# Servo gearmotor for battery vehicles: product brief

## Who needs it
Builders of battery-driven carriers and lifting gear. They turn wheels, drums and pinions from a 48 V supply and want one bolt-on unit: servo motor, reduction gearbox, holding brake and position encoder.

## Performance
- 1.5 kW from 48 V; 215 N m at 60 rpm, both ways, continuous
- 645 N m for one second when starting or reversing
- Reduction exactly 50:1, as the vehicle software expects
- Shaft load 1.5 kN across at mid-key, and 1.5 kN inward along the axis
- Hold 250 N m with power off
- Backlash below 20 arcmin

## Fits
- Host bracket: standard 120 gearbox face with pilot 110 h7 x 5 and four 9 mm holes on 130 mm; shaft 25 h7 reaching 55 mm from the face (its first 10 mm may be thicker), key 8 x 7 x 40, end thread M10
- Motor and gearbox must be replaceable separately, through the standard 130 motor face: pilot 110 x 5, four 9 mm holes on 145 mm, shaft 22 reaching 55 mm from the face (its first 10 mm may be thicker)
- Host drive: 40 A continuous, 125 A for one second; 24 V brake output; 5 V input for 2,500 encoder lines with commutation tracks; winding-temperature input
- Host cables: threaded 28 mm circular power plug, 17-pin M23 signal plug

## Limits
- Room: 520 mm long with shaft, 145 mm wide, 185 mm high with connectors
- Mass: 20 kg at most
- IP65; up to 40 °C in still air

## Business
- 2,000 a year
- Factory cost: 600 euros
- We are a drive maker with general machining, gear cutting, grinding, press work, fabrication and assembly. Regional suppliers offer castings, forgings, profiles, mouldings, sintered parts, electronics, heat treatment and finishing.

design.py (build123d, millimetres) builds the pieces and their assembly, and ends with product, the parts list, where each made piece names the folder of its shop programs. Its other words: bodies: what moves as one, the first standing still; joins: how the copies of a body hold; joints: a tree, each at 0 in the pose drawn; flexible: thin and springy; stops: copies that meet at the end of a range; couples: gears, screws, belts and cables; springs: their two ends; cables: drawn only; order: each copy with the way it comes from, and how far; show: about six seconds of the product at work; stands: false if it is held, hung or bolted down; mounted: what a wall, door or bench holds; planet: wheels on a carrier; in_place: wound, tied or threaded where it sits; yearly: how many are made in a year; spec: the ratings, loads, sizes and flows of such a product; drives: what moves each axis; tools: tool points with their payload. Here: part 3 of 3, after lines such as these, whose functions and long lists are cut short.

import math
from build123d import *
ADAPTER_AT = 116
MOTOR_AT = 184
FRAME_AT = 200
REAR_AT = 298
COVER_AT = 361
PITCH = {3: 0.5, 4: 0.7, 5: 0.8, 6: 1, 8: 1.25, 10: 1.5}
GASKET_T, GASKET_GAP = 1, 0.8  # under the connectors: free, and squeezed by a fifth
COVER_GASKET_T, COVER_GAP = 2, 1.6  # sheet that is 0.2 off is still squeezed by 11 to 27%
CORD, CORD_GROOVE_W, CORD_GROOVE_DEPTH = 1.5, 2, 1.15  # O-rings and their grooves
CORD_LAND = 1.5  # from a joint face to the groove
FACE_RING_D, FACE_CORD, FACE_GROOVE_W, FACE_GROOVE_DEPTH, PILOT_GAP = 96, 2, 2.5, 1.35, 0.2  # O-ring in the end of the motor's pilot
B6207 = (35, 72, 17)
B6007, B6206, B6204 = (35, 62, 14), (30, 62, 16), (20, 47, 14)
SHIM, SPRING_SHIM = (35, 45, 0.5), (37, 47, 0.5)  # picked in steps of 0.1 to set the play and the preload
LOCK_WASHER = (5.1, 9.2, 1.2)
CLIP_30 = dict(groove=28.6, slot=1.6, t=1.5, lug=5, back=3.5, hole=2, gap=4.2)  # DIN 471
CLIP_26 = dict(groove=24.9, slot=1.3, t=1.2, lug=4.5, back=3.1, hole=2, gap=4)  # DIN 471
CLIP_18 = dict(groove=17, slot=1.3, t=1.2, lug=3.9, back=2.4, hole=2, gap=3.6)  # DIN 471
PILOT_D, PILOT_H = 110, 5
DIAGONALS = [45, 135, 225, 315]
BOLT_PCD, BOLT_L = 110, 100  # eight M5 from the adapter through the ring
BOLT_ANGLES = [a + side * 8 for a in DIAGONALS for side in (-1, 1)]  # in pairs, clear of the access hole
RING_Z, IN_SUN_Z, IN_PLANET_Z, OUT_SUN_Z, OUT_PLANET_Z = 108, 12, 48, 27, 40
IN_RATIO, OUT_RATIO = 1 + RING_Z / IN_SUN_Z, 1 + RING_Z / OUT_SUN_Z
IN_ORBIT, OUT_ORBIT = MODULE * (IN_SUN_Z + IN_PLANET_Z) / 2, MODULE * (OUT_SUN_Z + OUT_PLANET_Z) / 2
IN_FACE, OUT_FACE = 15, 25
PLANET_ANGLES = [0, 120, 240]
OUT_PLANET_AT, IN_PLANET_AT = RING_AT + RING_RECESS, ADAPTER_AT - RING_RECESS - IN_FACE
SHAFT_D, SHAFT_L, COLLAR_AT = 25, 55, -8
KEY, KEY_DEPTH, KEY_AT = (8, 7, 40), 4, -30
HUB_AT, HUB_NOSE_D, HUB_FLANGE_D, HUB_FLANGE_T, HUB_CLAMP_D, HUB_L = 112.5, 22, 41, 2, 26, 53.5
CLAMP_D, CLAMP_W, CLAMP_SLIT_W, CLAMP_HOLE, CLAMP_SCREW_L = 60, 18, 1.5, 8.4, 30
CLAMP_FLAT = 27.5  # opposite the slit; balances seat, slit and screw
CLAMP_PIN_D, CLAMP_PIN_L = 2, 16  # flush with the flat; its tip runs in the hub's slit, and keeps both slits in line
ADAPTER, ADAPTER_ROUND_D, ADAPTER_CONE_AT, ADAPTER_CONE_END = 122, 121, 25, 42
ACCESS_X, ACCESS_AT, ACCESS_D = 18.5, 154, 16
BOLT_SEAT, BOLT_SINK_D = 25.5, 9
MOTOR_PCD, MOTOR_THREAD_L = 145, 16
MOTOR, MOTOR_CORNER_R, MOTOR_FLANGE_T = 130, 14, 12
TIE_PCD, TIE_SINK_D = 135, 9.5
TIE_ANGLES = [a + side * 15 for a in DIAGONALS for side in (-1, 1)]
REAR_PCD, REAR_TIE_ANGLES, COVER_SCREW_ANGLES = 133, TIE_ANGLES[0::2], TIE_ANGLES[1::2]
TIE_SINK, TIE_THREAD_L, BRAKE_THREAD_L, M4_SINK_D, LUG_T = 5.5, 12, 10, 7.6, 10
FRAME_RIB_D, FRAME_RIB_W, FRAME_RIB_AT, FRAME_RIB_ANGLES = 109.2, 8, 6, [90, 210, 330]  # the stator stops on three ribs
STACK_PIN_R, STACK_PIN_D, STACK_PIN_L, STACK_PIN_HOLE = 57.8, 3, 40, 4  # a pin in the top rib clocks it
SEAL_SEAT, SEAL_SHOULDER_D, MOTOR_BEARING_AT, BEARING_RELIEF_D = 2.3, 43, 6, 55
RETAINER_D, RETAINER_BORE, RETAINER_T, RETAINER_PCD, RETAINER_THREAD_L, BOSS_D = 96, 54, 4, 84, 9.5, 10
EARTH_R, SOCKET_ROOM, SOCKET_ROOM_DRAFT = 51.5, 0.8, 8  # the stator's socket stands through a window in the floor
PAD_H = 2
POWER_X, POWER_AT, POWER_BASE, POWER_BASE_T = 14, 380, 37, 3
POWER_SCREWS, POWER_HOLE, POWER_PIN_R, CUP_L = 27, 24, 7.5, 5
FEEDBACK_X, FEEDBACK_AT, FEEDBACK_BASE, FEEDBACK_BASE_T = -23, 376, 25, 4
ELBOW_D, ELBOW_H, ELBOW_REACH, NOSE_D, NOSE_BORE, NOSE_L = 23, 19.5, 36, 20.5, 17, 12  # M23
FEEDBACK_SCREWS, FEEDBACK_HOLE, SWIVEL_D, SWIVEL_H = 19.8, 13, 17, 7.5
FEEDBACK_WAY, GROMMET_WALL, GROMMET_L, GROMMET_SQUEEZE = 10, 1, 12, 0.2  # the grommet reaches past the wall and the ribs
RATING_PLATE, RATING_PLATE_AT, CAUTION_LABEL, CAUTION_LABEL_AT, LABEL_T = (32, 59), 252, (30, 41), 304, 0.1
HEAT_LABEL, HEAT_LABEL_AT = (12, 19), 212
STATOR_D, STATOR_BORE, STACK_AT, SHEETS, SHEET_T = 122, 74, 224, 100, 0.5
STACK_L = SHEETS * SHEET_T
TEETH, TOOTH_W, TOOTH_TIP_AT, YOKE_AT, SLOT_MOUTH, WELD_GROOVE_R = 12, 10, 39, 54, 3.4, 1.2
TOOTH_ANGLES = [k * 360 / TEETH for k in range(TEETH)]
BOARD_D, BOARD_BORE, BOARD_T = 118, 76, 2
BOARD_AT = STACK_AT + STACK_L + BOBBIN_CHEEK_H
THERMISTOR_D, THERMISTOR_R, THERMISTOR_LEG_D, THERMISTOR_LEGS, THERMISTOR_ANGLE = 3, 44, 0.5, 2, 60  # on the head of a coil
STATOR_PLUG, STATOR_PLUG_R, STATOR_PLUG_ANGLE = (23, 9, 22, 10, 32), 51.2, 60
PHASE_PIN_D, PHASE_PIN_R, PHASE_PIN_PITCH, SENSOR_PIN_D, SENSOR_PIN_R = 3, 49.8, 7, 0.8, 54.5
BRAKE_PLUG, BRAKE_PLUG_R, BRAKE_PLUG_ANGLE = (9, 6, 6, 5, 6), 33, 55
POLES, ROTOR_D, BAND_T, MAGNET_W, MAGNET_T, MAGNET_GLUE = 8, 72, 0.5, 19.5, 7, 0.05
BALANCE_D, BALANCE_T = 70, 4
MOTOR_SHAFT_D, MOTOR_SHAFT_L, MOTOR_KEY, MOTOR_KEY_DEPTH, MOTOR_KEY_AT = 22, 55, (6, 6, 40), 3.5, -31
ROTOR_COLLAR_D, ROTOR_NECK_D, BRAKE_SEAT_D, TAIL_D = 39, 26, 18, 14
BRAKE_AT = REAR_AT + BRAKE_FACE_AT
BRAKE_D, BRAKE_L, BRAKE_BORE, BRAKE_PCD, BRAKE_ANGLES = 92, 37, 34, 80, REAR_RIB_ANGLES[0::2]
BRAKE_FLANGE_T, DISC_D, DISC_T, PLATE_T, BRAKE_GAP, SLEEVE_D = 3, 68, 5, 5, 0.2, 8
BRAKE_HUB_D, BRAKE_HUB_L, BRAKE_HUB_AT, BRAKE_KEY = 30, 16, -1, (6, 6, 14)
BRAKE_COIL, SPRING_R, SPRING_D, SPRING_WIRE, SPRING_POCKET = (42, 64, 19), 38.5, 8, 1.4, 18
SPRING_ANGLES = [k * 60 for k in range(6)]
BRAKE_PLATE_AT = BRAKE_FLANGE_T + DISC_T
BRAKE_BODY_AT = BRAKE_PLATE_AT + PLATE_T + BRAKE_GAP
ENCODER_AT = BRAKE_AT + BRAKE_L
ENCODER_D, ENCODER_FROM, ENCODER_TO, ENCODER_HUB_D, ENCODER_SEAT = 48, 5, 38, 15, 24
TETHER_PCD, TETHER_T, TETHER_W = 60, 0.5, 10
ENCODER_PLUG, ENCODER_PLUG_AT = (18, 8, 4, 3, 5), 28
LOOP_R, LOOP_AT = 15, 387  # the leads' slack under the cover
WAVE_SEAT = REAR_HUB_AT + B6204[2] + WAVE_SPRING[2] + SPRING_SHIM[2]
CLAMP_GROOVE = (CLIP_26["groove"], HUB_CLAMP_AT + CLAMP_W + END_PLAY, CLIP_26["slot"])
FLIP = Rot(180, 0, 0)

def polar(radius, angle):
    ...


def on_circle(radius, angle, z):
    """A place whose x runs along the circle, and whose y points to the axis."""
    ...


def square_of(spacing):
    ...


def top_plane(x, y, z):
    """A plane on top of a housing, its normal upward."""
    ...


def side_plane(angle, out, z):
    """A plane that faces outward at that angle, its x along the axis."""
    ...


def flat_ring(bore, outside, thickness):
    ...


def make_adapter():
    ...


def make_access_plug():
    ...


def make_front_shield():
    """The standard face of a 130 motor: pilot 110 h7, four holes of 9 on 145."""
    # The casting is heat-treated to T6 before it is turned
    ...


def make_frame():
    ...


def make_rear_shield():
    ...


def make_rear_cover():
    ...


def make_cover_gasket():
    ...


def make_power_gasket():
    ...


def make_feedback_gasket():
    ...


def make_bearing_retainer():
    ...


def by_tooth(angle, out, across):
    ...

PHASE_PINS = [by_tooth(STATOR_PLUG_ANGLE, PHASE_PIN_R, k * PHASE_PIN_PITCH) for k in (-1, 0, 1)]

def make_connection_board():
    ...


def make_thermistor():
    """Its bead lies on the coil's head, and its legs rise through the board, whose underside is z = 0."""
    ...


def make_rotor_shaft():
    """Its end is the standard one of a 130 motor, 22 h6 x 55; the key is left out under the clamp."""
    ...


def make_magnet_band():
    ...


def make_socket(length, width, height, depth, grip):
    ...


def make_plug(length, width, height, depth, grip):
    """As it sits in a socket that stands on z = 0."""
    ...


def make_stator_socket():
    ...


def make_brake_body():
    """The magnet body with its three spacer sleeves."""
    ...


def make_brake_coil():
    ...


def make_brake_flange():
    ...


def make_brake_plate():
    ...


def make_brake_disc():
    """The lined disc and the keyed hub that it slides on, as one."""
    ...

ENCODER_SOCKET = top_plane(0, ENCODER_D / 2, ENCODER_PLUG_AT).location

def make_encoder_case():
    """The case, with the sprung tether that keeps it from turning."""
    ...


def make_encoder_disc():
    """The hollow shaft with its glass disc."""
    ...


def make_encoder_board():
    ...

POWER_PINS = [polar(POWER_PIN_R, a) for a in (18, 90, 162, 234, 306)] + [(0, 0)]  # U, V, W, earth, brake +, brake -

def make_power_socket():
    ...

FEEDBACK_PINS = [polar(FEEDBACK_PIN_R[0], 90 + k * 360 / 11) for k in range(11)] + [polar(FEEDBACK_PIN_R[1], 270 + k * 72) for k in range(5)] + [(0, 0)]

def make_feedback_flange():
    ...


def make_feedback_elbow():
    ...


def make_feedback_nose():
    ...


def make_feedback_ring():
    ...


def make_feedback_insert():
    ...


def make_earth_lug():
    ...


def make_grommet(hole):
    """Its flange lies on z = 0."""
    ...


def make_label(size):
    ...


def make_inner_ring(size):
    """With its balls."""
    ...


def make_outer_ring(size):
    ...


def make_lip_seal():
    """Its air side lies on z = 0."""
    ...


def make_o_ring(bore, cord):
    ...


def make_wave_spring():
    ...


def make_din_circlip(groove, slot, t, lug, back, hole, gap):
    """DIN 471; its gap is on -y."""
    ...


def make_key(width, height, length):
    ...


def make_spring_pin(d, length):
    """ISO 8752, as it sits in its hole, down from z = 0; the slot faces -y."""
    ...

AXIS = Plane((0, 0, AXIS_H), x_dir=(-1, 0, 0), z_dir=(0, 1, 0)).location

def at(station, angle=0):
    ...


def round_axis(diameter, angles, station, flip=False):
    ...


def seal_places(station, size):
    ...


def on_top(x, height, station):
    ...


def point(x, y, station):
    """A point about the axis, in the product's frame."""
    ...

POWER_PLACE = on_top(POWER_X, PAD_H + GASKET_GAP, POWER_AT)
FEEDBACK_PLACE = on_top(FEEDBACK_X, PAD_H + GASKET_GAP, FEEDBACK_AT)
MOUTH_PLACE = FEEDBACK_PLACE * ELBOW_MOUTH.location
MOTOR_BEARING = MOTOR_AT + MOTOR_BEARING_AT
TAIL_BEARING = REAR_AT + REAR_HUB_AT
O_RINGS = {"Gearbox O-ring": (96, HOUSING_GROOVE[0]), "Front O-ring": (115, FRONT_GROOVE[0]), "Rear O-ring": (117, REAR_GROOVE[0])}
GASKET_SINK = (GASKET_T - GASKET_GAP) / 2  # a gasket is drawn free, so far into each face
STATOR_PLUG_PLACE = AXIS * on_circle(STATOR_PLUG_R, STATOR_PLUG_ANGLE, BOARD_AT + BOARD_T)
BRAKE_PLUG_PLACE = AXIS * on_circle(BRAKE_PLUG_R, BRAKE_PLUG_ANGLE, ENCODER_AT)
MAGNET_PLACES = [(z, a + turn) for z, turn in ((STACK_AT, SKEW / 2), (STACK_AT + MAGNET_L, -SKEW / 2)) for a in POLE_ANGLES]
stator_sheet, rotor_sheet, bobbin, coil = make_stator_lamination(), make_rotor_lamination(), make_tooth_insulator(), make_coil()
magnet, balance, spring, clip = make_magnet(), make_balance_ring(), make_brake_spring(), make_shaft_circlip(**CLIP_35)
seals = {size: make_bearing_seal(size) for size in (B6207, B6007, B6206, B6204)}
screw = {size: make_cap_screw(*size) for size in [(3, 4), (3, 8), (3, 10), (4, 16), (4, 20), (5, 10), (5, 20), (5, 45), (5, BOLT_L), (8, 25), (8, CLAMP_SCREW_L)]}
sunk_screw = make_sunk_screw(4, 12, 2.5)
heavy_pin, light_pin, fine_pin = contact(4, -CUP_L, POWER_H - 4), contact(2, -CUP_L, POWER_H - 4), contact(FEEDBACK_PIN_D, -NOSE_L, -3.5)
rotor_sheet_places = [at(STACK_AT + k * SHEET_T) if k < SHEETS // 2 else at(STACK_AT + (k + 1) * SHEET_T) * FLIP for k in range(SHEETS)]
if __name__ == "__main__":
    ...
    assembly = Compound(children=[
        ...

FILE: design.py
        AXIS * side_plane(180, CLAMP_FLAT, ACCESS_AT).location * make_spring_pin(CLAMP_PIN_D, CLAMP_PIN_L),  # Collar pin-1
        at(HUB_AT + CLAMP_GROOVE[1]) * make_din_circlip(**CLIP_26),  # Collar circlip-1

        at(ADAPTER_AT) * make_adapter(),  # Adapter-1
        AXIS * top_plane(ACCESS_X, ADAPTER / 2, ACCESS_AT).location * make_access_plug(),  # Access plug-1
        *[p * screw[5, BOLT_L] for p in round_axis(BOLT_PCD, BOLT_ANGLES, ADAPTER_AT + BOLT_SEAT)],  # Housing screw
        *[p * screw[8, 25] for p in round_axis(MOTOR_PCD, DIAGONALS, MOTOR_AT + MOTOR_FLANGE_T)],  # Motor screw
        at(MOTOR_AT) * make_front_shield(),  # Front shield-1
        at(MOTOR_AT + SEAL_SEAT) * FLIP * make_lip_seal(),  # Lip seal-1
        at(MOTOR_AT - PILOT_H + (FACE_GROOVE_DEPTH - PILOT_GAP) / 2) * make_o_ring(FACE_RING_D - FACE_CORD, FACE_CORD),  # Pilot O-ring-1
        at(FRAME_AT + CORD_LAND + CORD_GROOVE_W / 2) * make_o_ring(O_RINGS["Front O-ring"][1], CORD),  # Front O-ring-1
        *[p * screw[5, 20] for p in round_axis(TIE_PCD, TIE_ANGLES, MOTOR_AT + TIE_SINK, flip=True)],  # Tie screw
        at(MOTOR_BEARING) * make_inner_ring(B6206),  # Front bearing inner-1
        at(MOTOR_BEARING) * make_outer_ring(B6206),  # Front bearing outer-1
        *[p * seals[B6206] for p in seal_places(MOTOR_BEARING, B6206)],  # Front bearing seal
        at(MOTOR_BEARING + B6206[2]) * make_bearing_retainer(),  # Bearing retainer-1
        *[p * sunk_screw for p in round_axis(RETAINER_PCD, DIAGONALS, MOTOR_BEARING + B6206[2] + RETAINER_T)],  # Retainer screw
        at(MOTOR_BEARING - CLIP_30["t"]) * make_din_circlip(**CLIP_30),  # Rotor circlip-1
        at(FRAME_AT) * make_frame(),  # Frame-1
        *[at(STACK_AT + k * SHEET_T) * stator_sheet for k in range(SHEETS)],  # Stator lamination
        AXIS * Pos(0, STACK_PIN_R, FRAME_AT + FRAME_RIB_AT + STACK_PIN_L) * make_spring_pin(STACK_PIN_D, STACK_PIN_L),  # Stator pin-1
        *[at(z, a) * turn * bobbin for z, turn in ((STACK_AT, FLIP), (STACK_AT + STACK_L, Rot())) for a in TOOTH_ANGLES],  # Tooth insulator
        *[at(STACK_AT + STACK_L / 2, a) * coil for a in TOOTH_ANGLES],  # Coil
        at(BOARD_AT) * make_connection_board(),  # Connection board-1
        AXIS * on_circle(THERMISTOR_R, THERMISTOR_ANGLE, BOARD_AT) * make_thermistor(),  # Thermistor-1
        STATOR_PLUG_PLACE * make_stator_socket(),  # Stator socket-1
        STATOR_PLUG_PLACE * make_plug(*STATOR_PLUG),  # Stator plug-1
        at(MOTOR_AT) * make_rotor_shaft(),  # Rotor shaft-1
        *[p * rotor_sheet for p in rotor_sheet_places],  # Rotor lamination
        *[at(z) * balance for z in (STACK_AT - BALANCE_T, STACK_AT + STACK_L)],  # Balance ring
        *[at(z, a) * magnet for z, a in MAGNET_PLACES],  # Magnet
        at(STACK_AT) * make_magnet_band(),  # Magnet band-1
        at(TAIL_BEARING) * make_inner_ring(B6204),  # Rear bearing inner-1
        at(TAIL_BEARING) * make_outer_ring(B6204),  # Rear bearing outer-1
        *[p * seals[B6204] for p in seal_places(TAIL_BEARING, B6204)],  # Rear bearing seal
        at(TAIL_BEARING + B6204[2]) * make_wave_spring(),  # Wave spring-1
        at(REAR_AT + WAVE_SEAT - SPRING_SHIM[2]) * flat_ring(SPRING_SHIM[0], SPRING_SHIM[1] - 0.3, SPRING_SHIM[2]),  # Spring shim-1
        at(REAR_AT) * make_rear_shield(),  # Rear shield-1
        at(REAR_AT - CORD_LAND - CORD_GROOVE_W / 2) * make_o_ring(O_RINGS["Rear O-ring"][1], CORD),  # Rear O-ring-1
        *[p * screw[5, 20] for p in round_axis(REAR_PCD, REAR_TIE_ANGLES, REAR_AT + LUG_T)],  # Tie screw
        AXIS * side_plane(0, BRAKE_SEAT_D / 2 - MOTOR_KEY_DEPTH, BRAKE_AT + BRAKE_HUB_AT + BRAKE_HUB_L / 2).location * make_key(*BRAKE_KEY),  # Brake key-1
        at(BRAKE_AT) * make_brake_flange(),  # Brake flange-1
        at(BRAKE_AT) * make_brake_disc(),  # Brake disc-1
        at(BRAKE_AT + BRAKE_PLATE_AT) * make_brake_plate(),  # Brake plate-1
        at(BRAKE_AT) * make_brake_body(),  # Brake body-1
        at(BRAKE_AT + BRAKE_BODY_AT + 1) * make_brake_coil(),  # Brake coil-1
        BRAKE_PLUG_PLACE * make_socket(*BRAKE_PLUG),  # Brake socket-1
        BRAKE_PLUG_PLACE * make_plug(*BRAKE_PLUG),  # Brake plug-1
        *[p * spring for p in round_axis(2 * SPRING_R, SPRING_ANGLES, BRAKE_AT + BRAKE_PLATE_AT + PLATE_T)],  # Brake spring
        *[p * screw[5, 45] for p in round_axis(BRAKE_PCD, BRAKE_ANGLES, ENCODER_AT)],  # Brake screw
        at(BRAKE_AT + BRAKE_HUB_AT + BRAKE_HUB_L, -90) * make_din_circlip(**CLIP_18),  # Brake circlip-1
        at(ENCODER_AT) * make_encoder_case(),  # Encoder case-1
        at(ENCODER_AT) * make_encoder_disc(),  # Encoder disc-1
        at(ENCODER_AT + ENCODER_FROM + 16) * make_encoder_board(),  # Encoder board-1
        at(ENCODER_AT) * ENCODER_SOCKET * make_plug(*ENCODER_PLUG),  # Encoder plug-1
        at(ENCODER_AT + ENCODER_SEAT) * screw[4, 16],  # Encoder screw-1
        *[p * screw[3, 4] for p in round_axis(TETHER_PCD, [0, 180], ENCODER_AT + TETHER_T)],  # Tether screw
        AXIS * Pos(0, EARTH_R, BRAKE_AT) * make_earth_lug(),  # Earth lug-1
        AXIS * Pos(0, EARTH_R, BRAKE_AT + 1) * flat_ring(*LOCK_WASHER),  # Lock washer-1
        AXIS * Pos(0, EARTH_R, BRAKE_AT + 1 + LOCK_WASHER[2]) * screw[5, 10],  # Earth screw-1
        at(COVER_AT - (COVER_GAP + COVER_GASKET_T) / 2) * make_cover_gasket(),  # Cover gasket-1
        at(COVER_AT) * make_rear_cover(),  # Rear cover-1
        *[p * screw[4, 20] for p in round_axis(REAR_PCD, COVER_SCREW_ANGLES, COVER_AT + LUG_T)],  # Cover screw
        on_top(POWER_X, PAD_H - GASKET_SINK, POWER_AT) * make_power_gasket(),  # Power gasket-1
        POWER_PLACE * make_power_socket(),  # Power socket-1
        *[POWER_PLACE * Pos(*p) * heavy_pin for p in POWER_PINS[:4]],  # Power contact
        *[POWER_PLACE * Pos(*p) * light_pin for p in POWER_PINS[4:]],  # Brake contact
        on_top(FEEDBACK_X, PAD_H, FEEDBACK_AT) * make_grommet(FEEDBACK_WAY),  # Feedback grommet-1
        on_top(FEEDBACK_X, PAD_H - GASKET_SINK, FEEDBACK_AT) * make_feedback_gasket(),  # Feedback gasket-1
        FEEDBACK_PLACE * make_feedback_flange(),  # Feedback flange-1
        FEEDBACK_PLACE * make_feedback_elbow(),  # Feedback elbow-1
        MOUTH_PLACE * make_feedback_nose(),  # Feedback nose-1
        MOUTH_PLACE * make_feedback_ring(),  # Feedback ring-1
        MOUTH_PLACE * make_feedback_insert(),  # Feedback insert-1
        *[MOUTH_PLACE * Pos(*p) * fine_pin for p in FEEDBACK_PINS],  # Feedback contact
        *[POWER_PLACE * Pos(*p, POWER_BASE_T) * screw[3, 8] for p in square_of(POWER_SCREWS)],  # Socket screw
        *[FEEDBACK_PLACE * Pos(*p, FEEDBACK_BASE_T) * screw[3, 10] for p in square_of(FEEDBACK_SCREWS)],  # Elbow screw
        on_top(0, 0, RATING_PLATE_AT) * make_label(RATING_PLATE),  # Rating plate-1
        on_top(0, 0, CAUTION_LABEL_AT) * make_label(CAUTION_LABEL),  # Caution label-1
        on_top(0, 0, HEAT_LABEL_AT) * make_label(HEAT_LABEL),  # Heat label-1
    ])


def copies(name, last, first=1):
    return [f"{name}-{k}" for k in range(first, last + 1)]


def made(name, material, finish):
    return {name: {"folder": name.lower().replace(" ", "_"), "material": material, "finish": finish}}


def bought(unit, parts):
    """Pieces of one bought unit: name, material, finish, grams."""
    return {name: {"bought": unit, "material": material, "finish": finish, "grams": grams} for name, material, finish, grams in parts}


def bearing(name, number, size, grams):
    return bought(f"deep-groove ball bearing {number}-2RS, {size[0]} x {size[1]} x {size[2]}", [
        (f"{name} inner", "bearing steel 100Cr6", "ground steel", round(0.5 * grams)),
        (f"{name} outer", "bearing steel 100Cr6", "ground steel", round(0.46 * grams)),
        (f"{name} seal", "rubber NBR", "black rubber", round(0.02 * grams))])


def bearing_copies(name, k=1):
    return [f"{name} inner-{k}", f"{name} outer-{k}", *copies(f"{name} seal", 2 * k, 2 * k - 1)]


AHEAD, BEHIND, ABOVE, BELOW = [0, -1, 0], [0, 1, 0], [0, 0, 1], [0, 0, -1]


def outward(angle):
    x, y = polar(1, angle)
    return [round(-x, 6), 0, round(y, 6)]


def put(names, way=None, travel=None):
    step = {"put": [names] if isinstance(names, str) else names}
    return step | {"from": way, "travel": travel} if way else step


def planet_steps(stage, first_washer):
    """Each planet slides in at its window, with its cage and washers, before its pin is pressed."""
    steps = []
    for k, angle in enumerate(PLANET_ANGLES):
        steps += [
            {"group": f"{stage} planet set {k + 1}", "steps": [put(f"{stage} planet-{k + 1}"), put(f"{stage} needle cage-{k + 1}", BEHIND, 30),
                                                               put(f"Thrust washer-{first_washer + k}", AHEAD, 5), put(f"Thrust washer-{first_washer + k + 3}", BEHIND, 5)]},
            put(f"@{stage} planet set {k + 1}", outward(angle), 50), put(f"{stage} pin-{k + 1}", BEHIND, 50)]
    return steps


def planet_joints(stage, carrier, orbit, station):
    return [{"name": f"{stage} planet {k + 1}", "type": "hinge", "on": carrier, "moves": f"{stage} planet {k + 1}", "at": point(*polar(orbit, a), station), "axis": BEHIND}
            for k, a in enumerate(PLANET_ANGLES)]


def cup(k):
    """The solder cup of a contact of the power socket."""
    return ["housing", point(POWER_X + POWER_PINS[k][0], MOTOR / 2 + PAD_H + GASKET_GAP - CUP_L, POWER_AT - POWER_PINS[k][1]), ABOVE]


def along(x, y, *stations):
    return [["housing", point(x, y, z), BEHIND] for z in stations]


def into_elbow(x):
    return [["housing", point(FEEDBACK_X + x, MOTOR / 2 + y, FEEDBACK_AT), ABOVE] for y in (-10, PAD_H + GASKET_GAP + ELBOW_H)]


def slack(x, low):
    """A loop beside the encoder, long enough to hold the cover aside while its leads are plugged."""
    return [["housing", point(x, low + LOOP_R, LOOP_AT - LOOP_R), BELOW], ["housing", point(x, low, LOOP_AT), BEHIND], ["housing", point(x, low + LOOP_R, LOOP_AT + LOOP_R), ABOVE]]


BRAKE = ["Brake flange-1", "Brake disc-1", "Brake plate-1", "Brake body-1", "Brake coil-1", "Brake socket-1", *copies("Brake spring", 6)]
ENCODER = ["Encoder case-1", "Encoder disc-1", "Encoder board-1"]
POWER_SOCKET = ["Power socket-1", *copies("Power contact", 4), *copies("Brake contact", 2)]
FEEDBACK_SOCKET = ["Feedback elbow-1", "Feedback nose-1", "Feedback ring-1", "Feedback insert-1", *copies("Feedback contact", len(FEEDBACK_PINS))]
MAGNETS = copies("Magnet", len(MAGNET_PLACES))
LEADS_FROM = BOARD_AT + BOARD_T + STATOR_PLUG[2] + STATOR_PLUG[4]
STATOR_SHEETS, ROTOR_SHEETS = copies("Stator lamination", SHEETS), copies("Rotor lamination", SHEETS)
RATED_NM, PEAK_NM, RATED_RPM, EFFICIENCY = 4.78, 14.34, 3000, 0.9
RATIO = IN_RATIO * OUT_RATIO

product = {
    "name": "Servo gearmotor, 130 frame, 1.5 kW, 48 V, with brake and 50:1 planetary gearbox",
    "yearly": 2000,
    "pieces": {
        **made("Output housing", "aluminium 6061-T6", "aluminium"),
        **made("Output shaft", "alloy steel 42CrMo4", "ground steel"),
        **made("Ring gear", "alloy steel 42CrMo4", "#a9a58c nickel"),
        **made("Output planet", "case-hardening steel 16MnCr5", "steel"),
        **made("Input planet", "case-hardening steel 16MnCr5", "steel"),
        **made("Output sun", "case-hardening steel 16MnCr5", "steel"),
        **made("Input sun", "case-hardening steel 16MnCr5", "steel"),
        **made("Output pin", "bearing steel 100Cr6", "ground steel"),
        **made("Input pin", "bearing steel 100Cr6", "ground steel"),
        **made("Thrust washer", "spring steel", "steel"),
        **made("First carrier", "alloy steel 42CrMo4", "steel"),
        **made("Carrier bush", "phosphor bronze", "bronze"),
        **made("Input hub", "alloy steel 42CrMo4", "steel"),
        **made("Clamp collar", "steel C45", "blackened steel"),
        **made("Adapter", "aluminium 6061-T6", "aluminium"),
        **made("Access plug", "rubber NBR", "black rubber"),
        **made("Front shield", "aluminium A356", "aluminium"),
        **made("Frame", "aluminium 6063-T6", "black paint"),
        **made("Rear shield", "aluminium A380", "black paint"),
        **made("Rear cover", "aluminium A380", "black paint"),
        **made("Cover gasket", "rubber NBR", "black rubber"),
        **made("Bearing retainer", "structural steel S355", "zinc steel"),
        **made("Stator lamination", "electrical steel M400-50A", "steel"),
        **made("Tooth insulator", "PA6-GF30", "#d9cf9a plastic"),
        **made("Connection board", "FR4", "green"),
        **made("Rotor shaft", "alloy steel 42CrMo4", "ground steel"),
        **made("Rotor lamination", "electrical steel M400-50A", "steel"),
        **made("Balance ring", "stainless steel 303", "stainless steel"),
        **bought("motor winding of enamelled copper wire 1.3, class H, 21 turns", [("Coil", "copper", "copper", 39)]),
        **bought("PTC thermistor for windings, DIN 44081, 130 C, bead 3", [("Thermistor", "ceramic in epoxy", "blue plastic", 0.1)]),
        **bought("rotor magnet NdFeB N38SH, segment 19.5 x 7 x 25, crown R27", [("Magnet", "NdFeB", "nickel", 23.5)]),
        **bought("glass-fibre banding tape, class F", [("Magnet band", "glass fibre in epoxy", "#c9c08a plastic", 10)]),
        **bearing("Output bearing", 6207, B6207, 290),
        **bearing("Input bearing", 6007, B6007, 155),
        **bearing("Front bearing", 6206, B6206, 200),
        **bearing("Rear bearing", 6204, B6204, 106),
        **bought("needle bearing cage K 15 x 19 x 24", [("Output needle cage", "bearing steel 100Cr6", "bright steel", 11)]),
        **bought("needle bearing cage K 15 x 19 x 13", [("Input needle cage", "bearing steel 100Cr6", "bright steel", 6)]),
        **bought("parallel key DIN6885 A 8 x 7 x 40, steel 42CrMo4 tempered", [("Output key", "alloy steel 42CrMo4", "bright steel", 16.8)]),
        **bought("parallel key DIN6885 A 6 x 6 x 14, steel C45", [("Brake key", "steel C45", "bright steel", 3.6)]),
        **bought("shaft circlip GB 894 35 x 1.5, groove 33 x 1.6", [("Circlip", "spring steel", "blackened spring steel", 4)]),
        **bought("shaft circlip DIN 471 30 x 1.5, groove 28.6 x 1.6", [("Rotor circlip", "spring steel", "blackened spring steel", 3.2)]),
        **bought("shaft circlip DIN 471 26 x 1.2, groove 24.9 x 1.3", [("Collar circlip", "spring steel", "blackened spring steel", 2)]),
        **bought("shaft circlip DIN 471 18 x 1.2, groove 17 x 1.3", [("Brake circlip", "spring steel", "blackened spring steel", 1.1)]),
        **bought("bore circlip DIN 472 62 x 2, groove 65 x 2.15", [("Bore circlip", "spring steel", "blackened spring steel", 12)]),
        **bought("shim ring 35 x 45 x 0.5, steel, DIN 988", [("Shim", "spring steel", "bright steel", 2.4)]),
        **bought("shim ring 37 x 47 x 0.5, steel, DIN 988", [("Spring shim", "spring steel", "bright steel", 2.5)]),
        **bought("slotted spring pin ISO 8752 5 x 12, heavy duty, 17.54 kN", [("Dowel", "spring steel", "oiled spring steel", 1.1)]),
        **bought("slotted spring pin ISO 8752 3 x 40, heavy duty, 6.32 kN", [("Stator pin", "spring steel", "oiled spring steel", 1.4)]),
        **bought("slotted spring pin ISO 8752 2 x 16, heavy duty, 2.82 kN", [("Collar pin", "spring steel", "oiled spring steel", 0.2)]),
        **bought("spring lock washer M5, DIN 127 B, 5.1 x 9.2 x 1.2", [("Lock washer", "zinc steel", "zinc steel", 0.4)]),
        **bought("rotary shaft seal 30 x 47 x 7, type A, fkm", [("Lip seal", "rubber FKM", "black rubber", 15)]),
        **{name: {"bought": f"ORING {bore}x{CORD}"} for name, (bore, _) in O_RINGS.items()},
        "Pilot O-ring": {"bought": f"ORING {FACE_RING_D - FACE_CORD}x{FACE_CORD}"},
        "Wave spring": {"bought": "wave spring washer for bearing 6204, 46.6 x 39.2 x 0.6, 90 N", "material": "spring steel", "finish": "bright steel", "grams": 2.3, "flexible": True},
        **bought("spring-applied brake 10 N m, 24 V, 19 W, bore 18, 92 x 37, with socket", [
            ("Brake body", "mild steel S235", "zinc steel", 745), ("Brake coil", "copper wire in resin", "copper", 190),
            ("Brake flange", "mild steel S235", "steel", 133), ("Brake plate", "mild steel S235", "steel", 219),
            ("Brake disc", "steel hub, disc with linings", "#4a3528 plastic", 85), ("Brake spring", "spring steel", "bright steel", 2), ("Brake socket", "PA66", "white plastic", 0.3)]),
        **bought("incremental encoder 48 mm, 2500 lines with U V W tracks, 5 V, to 115 C, 1:10 taper, with tether and socket", [
            ("Encoder case", "aluminium", "aluminium", 72), ("Encoder disc", "steel hub, glass disc", "bright steel", 22),
            ("Encoder board", "FR4", "green plastic", 7)]),
        **bought("keyed latching crimp plug, 15 x 1 A", [("Encoder plug", "PA66", "white plastic", 1)]),
        **bought("keyed latching crimp plug, 2 x 3 A", [("Brake plug", "PA66", "white plastic", 0.5)]),
        **bought("keyed latching crimp plug, 3 x 60 A and 2 x 1 A, for 6 mm2", [("Stator plug", "PPS", "#d9a520 plastic", 12)]),
        **bought("keyed board connector, upright, 3 x 60 A and 2 x 1 A", [("Stator socket", "PPS", "#d9a520 plastic", 8)]),
        **bought("flanged circular power connector, 28 mm shell, 4 x 50 A and 2 x 10 A, IP65", [
            ("Power socket", "aluminium shell, PBT insert", "black paint", 28), ("Power contact", "brass", "gold", 2.5), ("Brake contact", "brass", "gold", 0.6)]),
        **bought("square swivel flange 25 for M23 connectors", [("Feedback flange", "zinc", "#2c2c2c paint", 9)]),
        **bought("flat gasket for a connector flange 37 x 37, 1 thick", [("Power gasket", "rubber NBR", "black rubber", 1.1)]),
        **bought("flat gasket for a connector flange 25 x 25, 1 thick", [("Feedback gasket", "rubber NBR", "black rubber", 0.6)]),
        **bought("swivel elbow connector M23, 17 pins, 5 A, IP67", [
            ("Feedback elbow", "zinc", "#2c2c2c paint", 55), ("Feedback nose", "brass", "nickel", 14), ("Feedback ring", "rubber FKM", "#b5471f plastic", 0.4),
            ("Feedback insert", "PBT", "#1c2c55 plastic", 1.5), ("Feedback contact", "brass", "gold", 0.06)]),
        **bought("push-in cable grommet for a 10 hole, bore 8, 12 long", [("Feedback grommet", "silicone", "black rubber", 0.5)]),
        **bought("ring terminal M5, 6 mm2, bent 90 degrees", [("Earth lug", "copper", "tin", 2)]),
        **bought("self-adhesive polyester label 32 x 59", [("Rating plate", "PET", "#a4a8ab plastic", 0.3)]),
        **bought("self-adhesive polyester label 30 x 41", [("Caution label", "PET", "white plastic", 0.2)]),
        **bought("self-adhesive polyester label 12 x 19", [("Heat label", "PET", "#45423a plastic", 0.03)]),
        # The cap screws are grade 12.9, and all screws but the earth and clamp screws come with a locking patch, which their standard names leave out
        "Retainer screw": {"bought": "ISO10642 M4x12", "finish": "blackened steel"},
        **{name: {"bought": f"ISO4762 {size}", "finish": "blackened steel"} for name, size in {
            "Housing screw": f"M5x{BOLT_L}", "Clamp screw": f"M8x{CLAMP_SCREW_L}", "Motor screw": "M8x25", "Tie screw": "M5x20",
            "Brake screw": "M5x45", "Encoder screw": "M4x16", "Tether screw": "M3x4", "Earth screw": "M5x10",
            "Cover screw": "M4x20", "Socket screw": "M3x8", "Elbow screw": "M3x10"}.items()},
    },
    # Cages and balls creep round between their races, and the washers are loose on their pins; each goes with its nearest body
    "bodies": {
        "housing": ["Output housing-1"],
        "output": ["Output shaft-1", "Output key-1", "Circlip-1", "Shim-1", *copies("Output bearing inner", 2), *copies("Output pin", 3), *copies("Thrust washer", 6), "Carrier bush-1"],
        "first carrier": ["First carrier-1", "Output sun-1", *copies("Input pin", 3), *copies("Thrust washer", 12, 7)],
        **{f"{stage.lower()} planet {k}": [f"{stage} planet-{k}", f"{stage} needle cage-{k}"] for stage in ("Output", "Input") for k in (1, 2, 3)},
        "rotor": ["Rotor shaft-1", *ROTOR_SHEETS, *copies("Balance ring", 2), *MAGNETS, "Magnet band-1", "Front bearing inner-1", "Rear bearing inner-1",
                  "Rotor circlip-1", "Brake key-1", "Brake disc-1", "Brake circlip-1", "Encoder disc-1", "Encoder screw-1",
                  "Input hub-1", "Input sun-1", "Input bearing inner-1", "Circlip-2", "Clamp collar-1", "Clamp screw-1", "Collar pin-1", "Collar circlip-1"],
        "brake plate": ["Brake plate-1"],
    },
    "joins": [
        ["Output key-1", "Output shaft-1", "press"],
        *[[f"Output bearing {ring}-{k}", seat, "press"] for k in (1, 2) for ring, seat in (("inner", "Output shaft-1"), ("outer", "Output housing-1"))],  # the housing is warmed for it
        *[[pin, "Output shaft-1", "press"] for pin in copies("Output pin", 3)],
        *[[pin, "First carrier-1", "press"] for pin in copies("Input pin", 3)],
        *[[pin, seat, "press"] for k, pin in enumerate(copies("Dowel", 4)) for seat in ("Ring gear-1", "Output housing-1" if k < 2 else "Adapter-1")],
        ["Collar pin-1", "Clamp collar-1", "press"], ["Stator pin-1", "Frame-1", "press"],
        ["Carrier bush-1", "Output shaft-1", "press"], ["Carrier bush-2", "Adapter-1", "press"],
        ["Output sun-1", "First carrier-1", "press"], ["Input sun-1", "Input hub-1", "press"], ["Input bearing inner-1", "Input hub-1", "press"],
        ["Clamp collar-1", "Input hub-1", "clamp"], ["Input hub-1", "Rotor shaft-1", "clamp"],
        ["Circlip-1", "Output shaft-1", "snap"], ["Circlip-2", "Input hub-1", "snap"], ["Brake circlip-1", "Rotor shaft-1", "snap"], ["Bore circlip-1", "Adapter-1", "snap"],
        ["Rotor circlip-1", "Rotor shaft-1", "snap"], ["Collar circlip-1", "Input hub-1", "snap"], ["Access plug-1", "Adapter-1", "snap"],
        ["Feedback elbow-1", "Feedback flange-1", "press"],  # sold as one, with a stiff, sealed swivel that turns the elbow clear of each screw
        ["Stator plug-1", "Stator socket-1", "press"], ["Brake plug-1", "Brake socket-1", "press"], ["Encoder plug-1", "Encoder case-1", "press"],
        ["Cover gasket-1", "Rear cover-1", "press"],  # stretched over the four stubs
        ["Feedback grommet-1", "Rear cover-1", "press"], ["Lip seal-1", "Front shield-1", "press"],
        ["Front bearing inner-1", "Rotor shaft-1", "press"], ["Rear bearing inner-1", "Rotor shaft-1", "press"],
        *[[a, b, "weld"] for a, b in zip(STATOR_SHEETS, STATOR_SHEETS[1:])],  # laser seams in the six grooves
        *[[sheet, "Frame-1", "press"] for sheet in STATOR_SHEETS],  # the heated frame is shrunk over the stack
        *[[part, "Rotor shaft-1", "press"] for part in ROTOR_SHEETS + copies("Balance ring", 2)],
        *[[f"Coil-{k}", f"Tooth insulator-{k + side}", "tie"] for k in range(1, TEETH + 1) for side in (0, TEETH)],
        *[[name, "Connection board-1", "solder"] for name in copies("Coil", TEETH) + ["Thermistor-1", "Stator socket-1"]],
        *[[name, ROTOR_SHEETS[SHEETS // 4 + k // POLES * SHEETS // 2], "glue"] for k, name in enumerate(MAGNETS)],  # bonded along its whole row
        *[[name, "Magnet band-1", "glue"] for name in MAGNETS],
        ["Rating plate-1", "Frame-1", "glue"], ["Caution label-1", "Frame-1", "glue"], ["Heat label-1", "Frame-1", "glue"],  # the caution label runs on over the rear shield
    ],
    "joints": [
        {"name": "output", "type": "hinge", "on": "housing", "moves": "output", "at": point(0, 0, 0), "axis": BEHIND},
        {"name": "first carrier", "type": "hinge", "on": "housing", "moves": "first carrier", "at": point(0, 0, ADAPTER_AT), "axis": BEHIND},
        {"name": "rotor", "type": "hinge", "on": "housing", "moves": "rotor", "at": point(0, 0, STACK_AT), "axis": BEHIND},
        *planet_joints("output", "output", OUT_ORBIT, OUT_PLANET_AT + OUT_FACE / 2),
        *planet_joints("input", "first carrier", IN_ORBIT, IN_PLANET_AT + IN_FACE / 2),
        {"name": "brake", "type": "slide", "on": "housing", "moves": "brake plate", "at": point(0, 0, BRAKE_AT + BRAKE_PLATE_AT), "axis": BEHIND, "range": [0, BRAKE_GAP]},
    ],
    "stops": [{"joint": "brake", "at": 0, "between": ["Brake plate-1", "Brake disc-1"]}, {"joint": "brake", "at": BRAKE_GAP, "between": ["Brake plate-1", "Brake body-1"]}],
    "springs": [{"copy": f"Brake spring-{k + 1}", "from": ["housing", point(*polar(SPRING_R, a), BRAKE_AT + BRAKE_BODY_AT + SPRING_POCKET)],
                 "to": ["brake plate", point(*polar(SPRING_R, a), BRAKE_AT + BRAKE_PLATE_AT + PLATE_T)]} for k, a in enumerate(SPRING_ANGLES)],
    "couples": [
        *[{"follows": f"output planet {k}", "drive": "output", "ratio": -RING_Z / OUT_PLANET_Z, "between": [f"Output planet-{k}", "Ring gear-1"], "planet": True} for k in (1, 2, 3)],
        {"follows": "first carrier", "drive": "output", "ratio": OUT_RATIO, "between": ["Output sun-1", "Output planet-1"], "planet": True},
        *[{"follows": f"input planet {k}", "drive": "first carrier", "ratio": -RING_Z / IN_PLANET_Z, "between": [f"Input planet-{k}", "Ring gear-1"], "planet": True} for k in (1, 2, 3)],
        {"follows": "rotor", "drive": "first carrier", "ratio": IN_RATIO, "between": ["Input sun-1", "Input planet-1"], "planet": True},
    ],
    # The peak is what motor and gearing give for a second; the drive keeps repeated peaks to twice the rated torque, for the key's sake
    "drives": [{"joint": "output", "by": ["Coil-1", "Magnet-1"], "rated": round(RATED_NM * RATIO * EFFICIENCY), "peak": round(PEAK_NM * RATIO * EFFICIENCY),
                "speed": 6 * RATED_RPM / RATIO, "brake": True}],
    "tools": [{"on": "Output shaft-1", "at": point(0, 0, KEY_AT), "payload_kg": 150}],
    # Rails, all from the host's servo drive, which also holds the fuse and the stop circuit:
    #   48 V DC link, switched to U, V, W: 37.4 A rated, 112 A for a second; power contacts 1 to 3, three 6 mm2 leads, stator plug, connection board, twelve coils in star
    #   earth: power contact 4, 6 mm2 lead, lug on the rear shield; bare joint faces, screws and the cover's stubs carry it to the other housings
    #   24 V, 0.8 A from the drive's brake output: the two brake contacts, two 0.5 mm2 leads, brake plug, brake coil
    #   5 V, 0.2 A and the signals A, B, Z, U, V, W to the drive's encoder input: feedback elbow, shielded cable, plug on the encoder
    #   2.5 V, 1 mA from the drive's thermistor input, which stops the motor at 130 C in the winding: two spare feedback contacts, twin cable, stator plug, board, thermistor
    "cables": [
        *[{"d": 4.2, "finish": colour, "through": [*along(*pin, LEADS_FROM, ENCODER_AT), *slack(50 - 5 * k, -2), cup(k)]}
          for k, (pin, colour) in enumerate(zip(PHASE_PINS, ("yellow rubber", "red rubber", "black rubber")))],
        {"d": 4.2, "finish": "green rubber", "through": [*along(8, EARTH_R, BRAKE_AT + 10, ENCODER_AT), *slack(34, -2), cup(3)]},
        *[{"d": 1.6, "finish": colour, "through": [*along(*by_tooth(BRAKE_PLUG_ANGLE, BRAKE_PLUG_R, across), ENCODER_AT + BRAKE_PLUG[2] + BRAKE_PLUG[4]), *slack(x, -16),
                                                   ["housing", point(x - 10, 42, LOOP_AT + LOOP_R), ABOVE], cup(k)]}
          for k, across, x, colour in ((4, -1.5, 29, "red rubber"), (5, 1.5, 27, "blue rubber"))],
        {"d": 2.2, "finish": "white rubber", "through": [*along(*polar(SENSOR_PIN_R, STATOR_PLUG_ANGLE), LEADS_FROM, ENCODER_AT), ["housing", point(10, 52, LOOP_AT - 19), outward(180)],
                                                         *slack(-30, -2), ["housing", point(-8, 36, LOOP_AT + 3), AHEAD], *into_elbow(2.6)]},
        {"d": 5, "finish": "grey rubber", "through": [["housing", point(-3, ENCODER_D / 2 + ENCODER_PLUG[2] + ENCODER_PLUG[4], ENCODER_AT + ENCODER_PLUG_AT), ABOVE],
                                                      ["housing", point(-19, 49, LOOP_AT - 1), outward(180)],
                                                      *[[body, place, [-c for c in way]] for body, place, way in slack(-40, -2)[::-1]], *into_elbow(-1.2)]},
    ],
    # Gears, needles and bushes get 80 g of synthetic grease for life before the adapter shuts them in; it doesn't flow and is no piece
    "order": [
        {"group": "output carrier", "steps": [
            put("Output shaft-1"), *planet_steps("Output", 1), put("Carrier bush-1", BEHIND, 10), put(bearing_copies("Output bearing", 2), AHEAD, 100)]},
        {"group": "first carrier", "steps": [put("First carrier-1"), put("Output sun-1", AHEAD, 20), *planet_steps("Input", 7)]},
        {"group": "ring", "steps": [put("Ring gear-1"), put(copies("Dowel", 2), AHEAD, 12), put(copies("Dowel", 4, 3), BEHIND, 12)]},
        {"group": "adapter", "steps": [put("Adapter-1"), put("Carrier bush-2", AHEAD, 15), put("Gearbox O-ring-2", AHEAD, 8)]},
        {"group": "input", "steps": [
            put("Input hub-1"), put("Input sun-1", AHEAD, 20), put(bearing_copies("Input bearing"), BEHIND, 45), put("Circlip-2", BEHIND, 30)]},
        {"group": "collar", "steps": [put("Clamp collar-1"), put("Collar pin-1", outward(180), 20), put("Clamp screw-1", ABOVE, 50)]},  # the screw is left slack
        {"group": "board", "steps": [put("Connection board-1"), put("Stator socket-1", BEHIND, 10), put("Thermistor-1", AHEAD, 10)]},
        {"group": "stator", "steps": [
            put(STATOR_SHEETS[0]), *[put(sheet, BEHIND, 5) for sheet in STATOR_SHEETS[1:]],
            put(copies("Tooth insulator", TEETH), AHEAD, 30), put(copies("Tooth insulator", 2 * TEETH, TEETH + 1), BEHIND, 30),
            {"put": copies("Coil", TEETH), "in_place": "wound"}, put("@board", BEHIND, 10)]},
        {"group": "rotor", "steps": [
            put("Rotor shaft-1"), put("Balance ring-1", BEHIND, 155), *[put(sheet, BEHIND, 150) for sheet in ROTOR_SHEETS], put("Balance ring-2", BEHIND, 100),
            *[put(name, outward(a), 15) for name, (_, a) in zip(MAGNETS, MAGNET_PLACES)], {"put": ["Magnet band-1"], "in_place": "wound"},
            put("Bearing retainer-1", AHEAD, 90), put(bearing_copies("Front bearing"), AHEAD, 85), put("Rotor circlip-1", AHEAD, 65), put(bearing_copies("Rear bearing"), BEHIND, 80)]},

        {"group": "drive end", "steps": [
            put("Front shield-1"), put("Front O-ring-1", BEHIND, 10), put("@rotor", BEHIND, 85), put(copies("Retainer screw", 4), BEHIND, 175), put("Lip seal-1", AHEAD, 60)]},
        {"group": "rear end", "steps": [
            put("Rear shield-1"), put("Rear O-ring-1", AHEAD, 10), put("Spring shim-1", AHEAD, 25), put("Wave spring-1", AHEAD, 25)]},
        # The connectors come with their leads on; the crimped ends are snapped into the three plugs inside the open cover
        {"group": "cover", "steps": [
            put("Rear cover-1"), put("Feedback grommet-1", ABOVE, 15), put(["Power gasket-1", "Feedback gasket-1"], ABOVE, 10),
            put(POWER_SOCKET, ABOVE, 15), put("Feedback flange-1", ABOVE, 10),
            put(copies("Socket screw", 4) + copies("Elbow screw", 4), ABOVE, 35), put(FEEDBACK_SOCKET, ABOVE, 15), put("Cover gasket-1", AHEAD, 10)]},
        {"group": "motor", "steps": [
            put("Frame-1"), put("Stator pin-1", AHEAD, 50), put("@stator", BEHIND, 90), put("@drive end", AHEAD, 175), put(copies("Tie screw", 8), AHEAD, 30),
            put("@rear end", BEHIND, 80), put(copies("Tie screw", 12, 9), BEHIND, 80),
            put("Brake key-1", outward(0), 10), put(BRAKE, BEHIND, 60), put(copies("Brake screw", 3), BEHIND, 55), put("Brake circlip-1", BEHIND, 45),
            put(ENCODER, BEHIND, 25), put("Encoder screw-1", BEHIND, 35), put(copies("Tether screw", 2), BEHIND, 45),
            put("Stator plug-1", BEHIND, 65), put("Earth lug-1", BEHIND, 50), put("Lock washer-1", BEHIND, 50), put("Earth screw-1", BEHIND, 55),
            put("Brake plug-1", BEHIND, 10), put("Encoder plug-1", ABOVE, 8), put("@cover", BEHIND, 40), put(copies("Cover screw", 4), BEHIND, 70),
            put(["Rating plate-1", "Caution label-1", "Heat label-1"], ABOVE, 10), put("Pilot O-ring-1", AHEAD, 55)]},
        put("Output housing-1"), put("Gearbox O-ring-1", BEHIND, 8), put("@output carrier", BEHIND, 115),
        put(bearing_copies("Output bearing"), AHEAD, 75), put("Shim-1", AHEAD, 60), put("Circlip-1", AHEAD, 60),
        put("@ring", BEHIND, 50), put("@first carrier", BEHIND, 70), put("@adapter", BEHIND, 20), put(copies("Housing screw", 8), BEHIND, 145),
        put("@input", BEHIND, 95), put("Bore circlip-1", BEHIND, 50), put("@collar", BEHIND, 45), put("Collar circlip-1", BEHIND, 25),
        put("@motor", BEHIND, 60), put(copies("Motor screw", 4), BEHIND, 35),
        # Only now, with the flange drawn home, is the clamp screw tightened to 43 N m through the access hole
        put("Access plug-1", ABOVE, 12), put("Output key-1", outward(0), 10),
    ],
    "show": [{"move": {"brake": BRAKE_GAP}, "seconds": 0.3}, {"move": {"output": 360}, "seconds": 2.5}, {"move": {"output": 180}, "seconds": 1.4},
             {"move": {"output": 0}, "seconds": 1.5}, {"move": {"brake": 0}, "seconds": 0.3}],
    "stands": False,
    "mounted": ["Output housing-1"],
    "spec": {
        "size": [MOTOR, 470, None], "grams": 18000, "volts": 48, "watts": 1500, "ip": 65,
        "mates": [["Output housing-1", "PCD 130"]],
        "loads": [{"on": "Output shaft-1", "newtons": 1500, "way": [0, 0, -1], "at": point(0, 0, KEY_AT)},
                  {"on": "Output shaft-1", "newtons": 1500, "way": BEHIND, "at": point(0, 0, -SHAFT_L)},
                  {"joint": "output", "newton_metres": 215}],
    },
}
product["pieces"]["Brake body"]["threads"] = [
    {"male": False, "d": 3, "pitch": PITCH[3], "from": [x, 0, BRAKE_L], "to": [x, 0, BRAKE_BODY_AT + BRAKE_COIL[2]]} for x in (-TETHER_PCD / 2, TETHER_PCD / 2)]
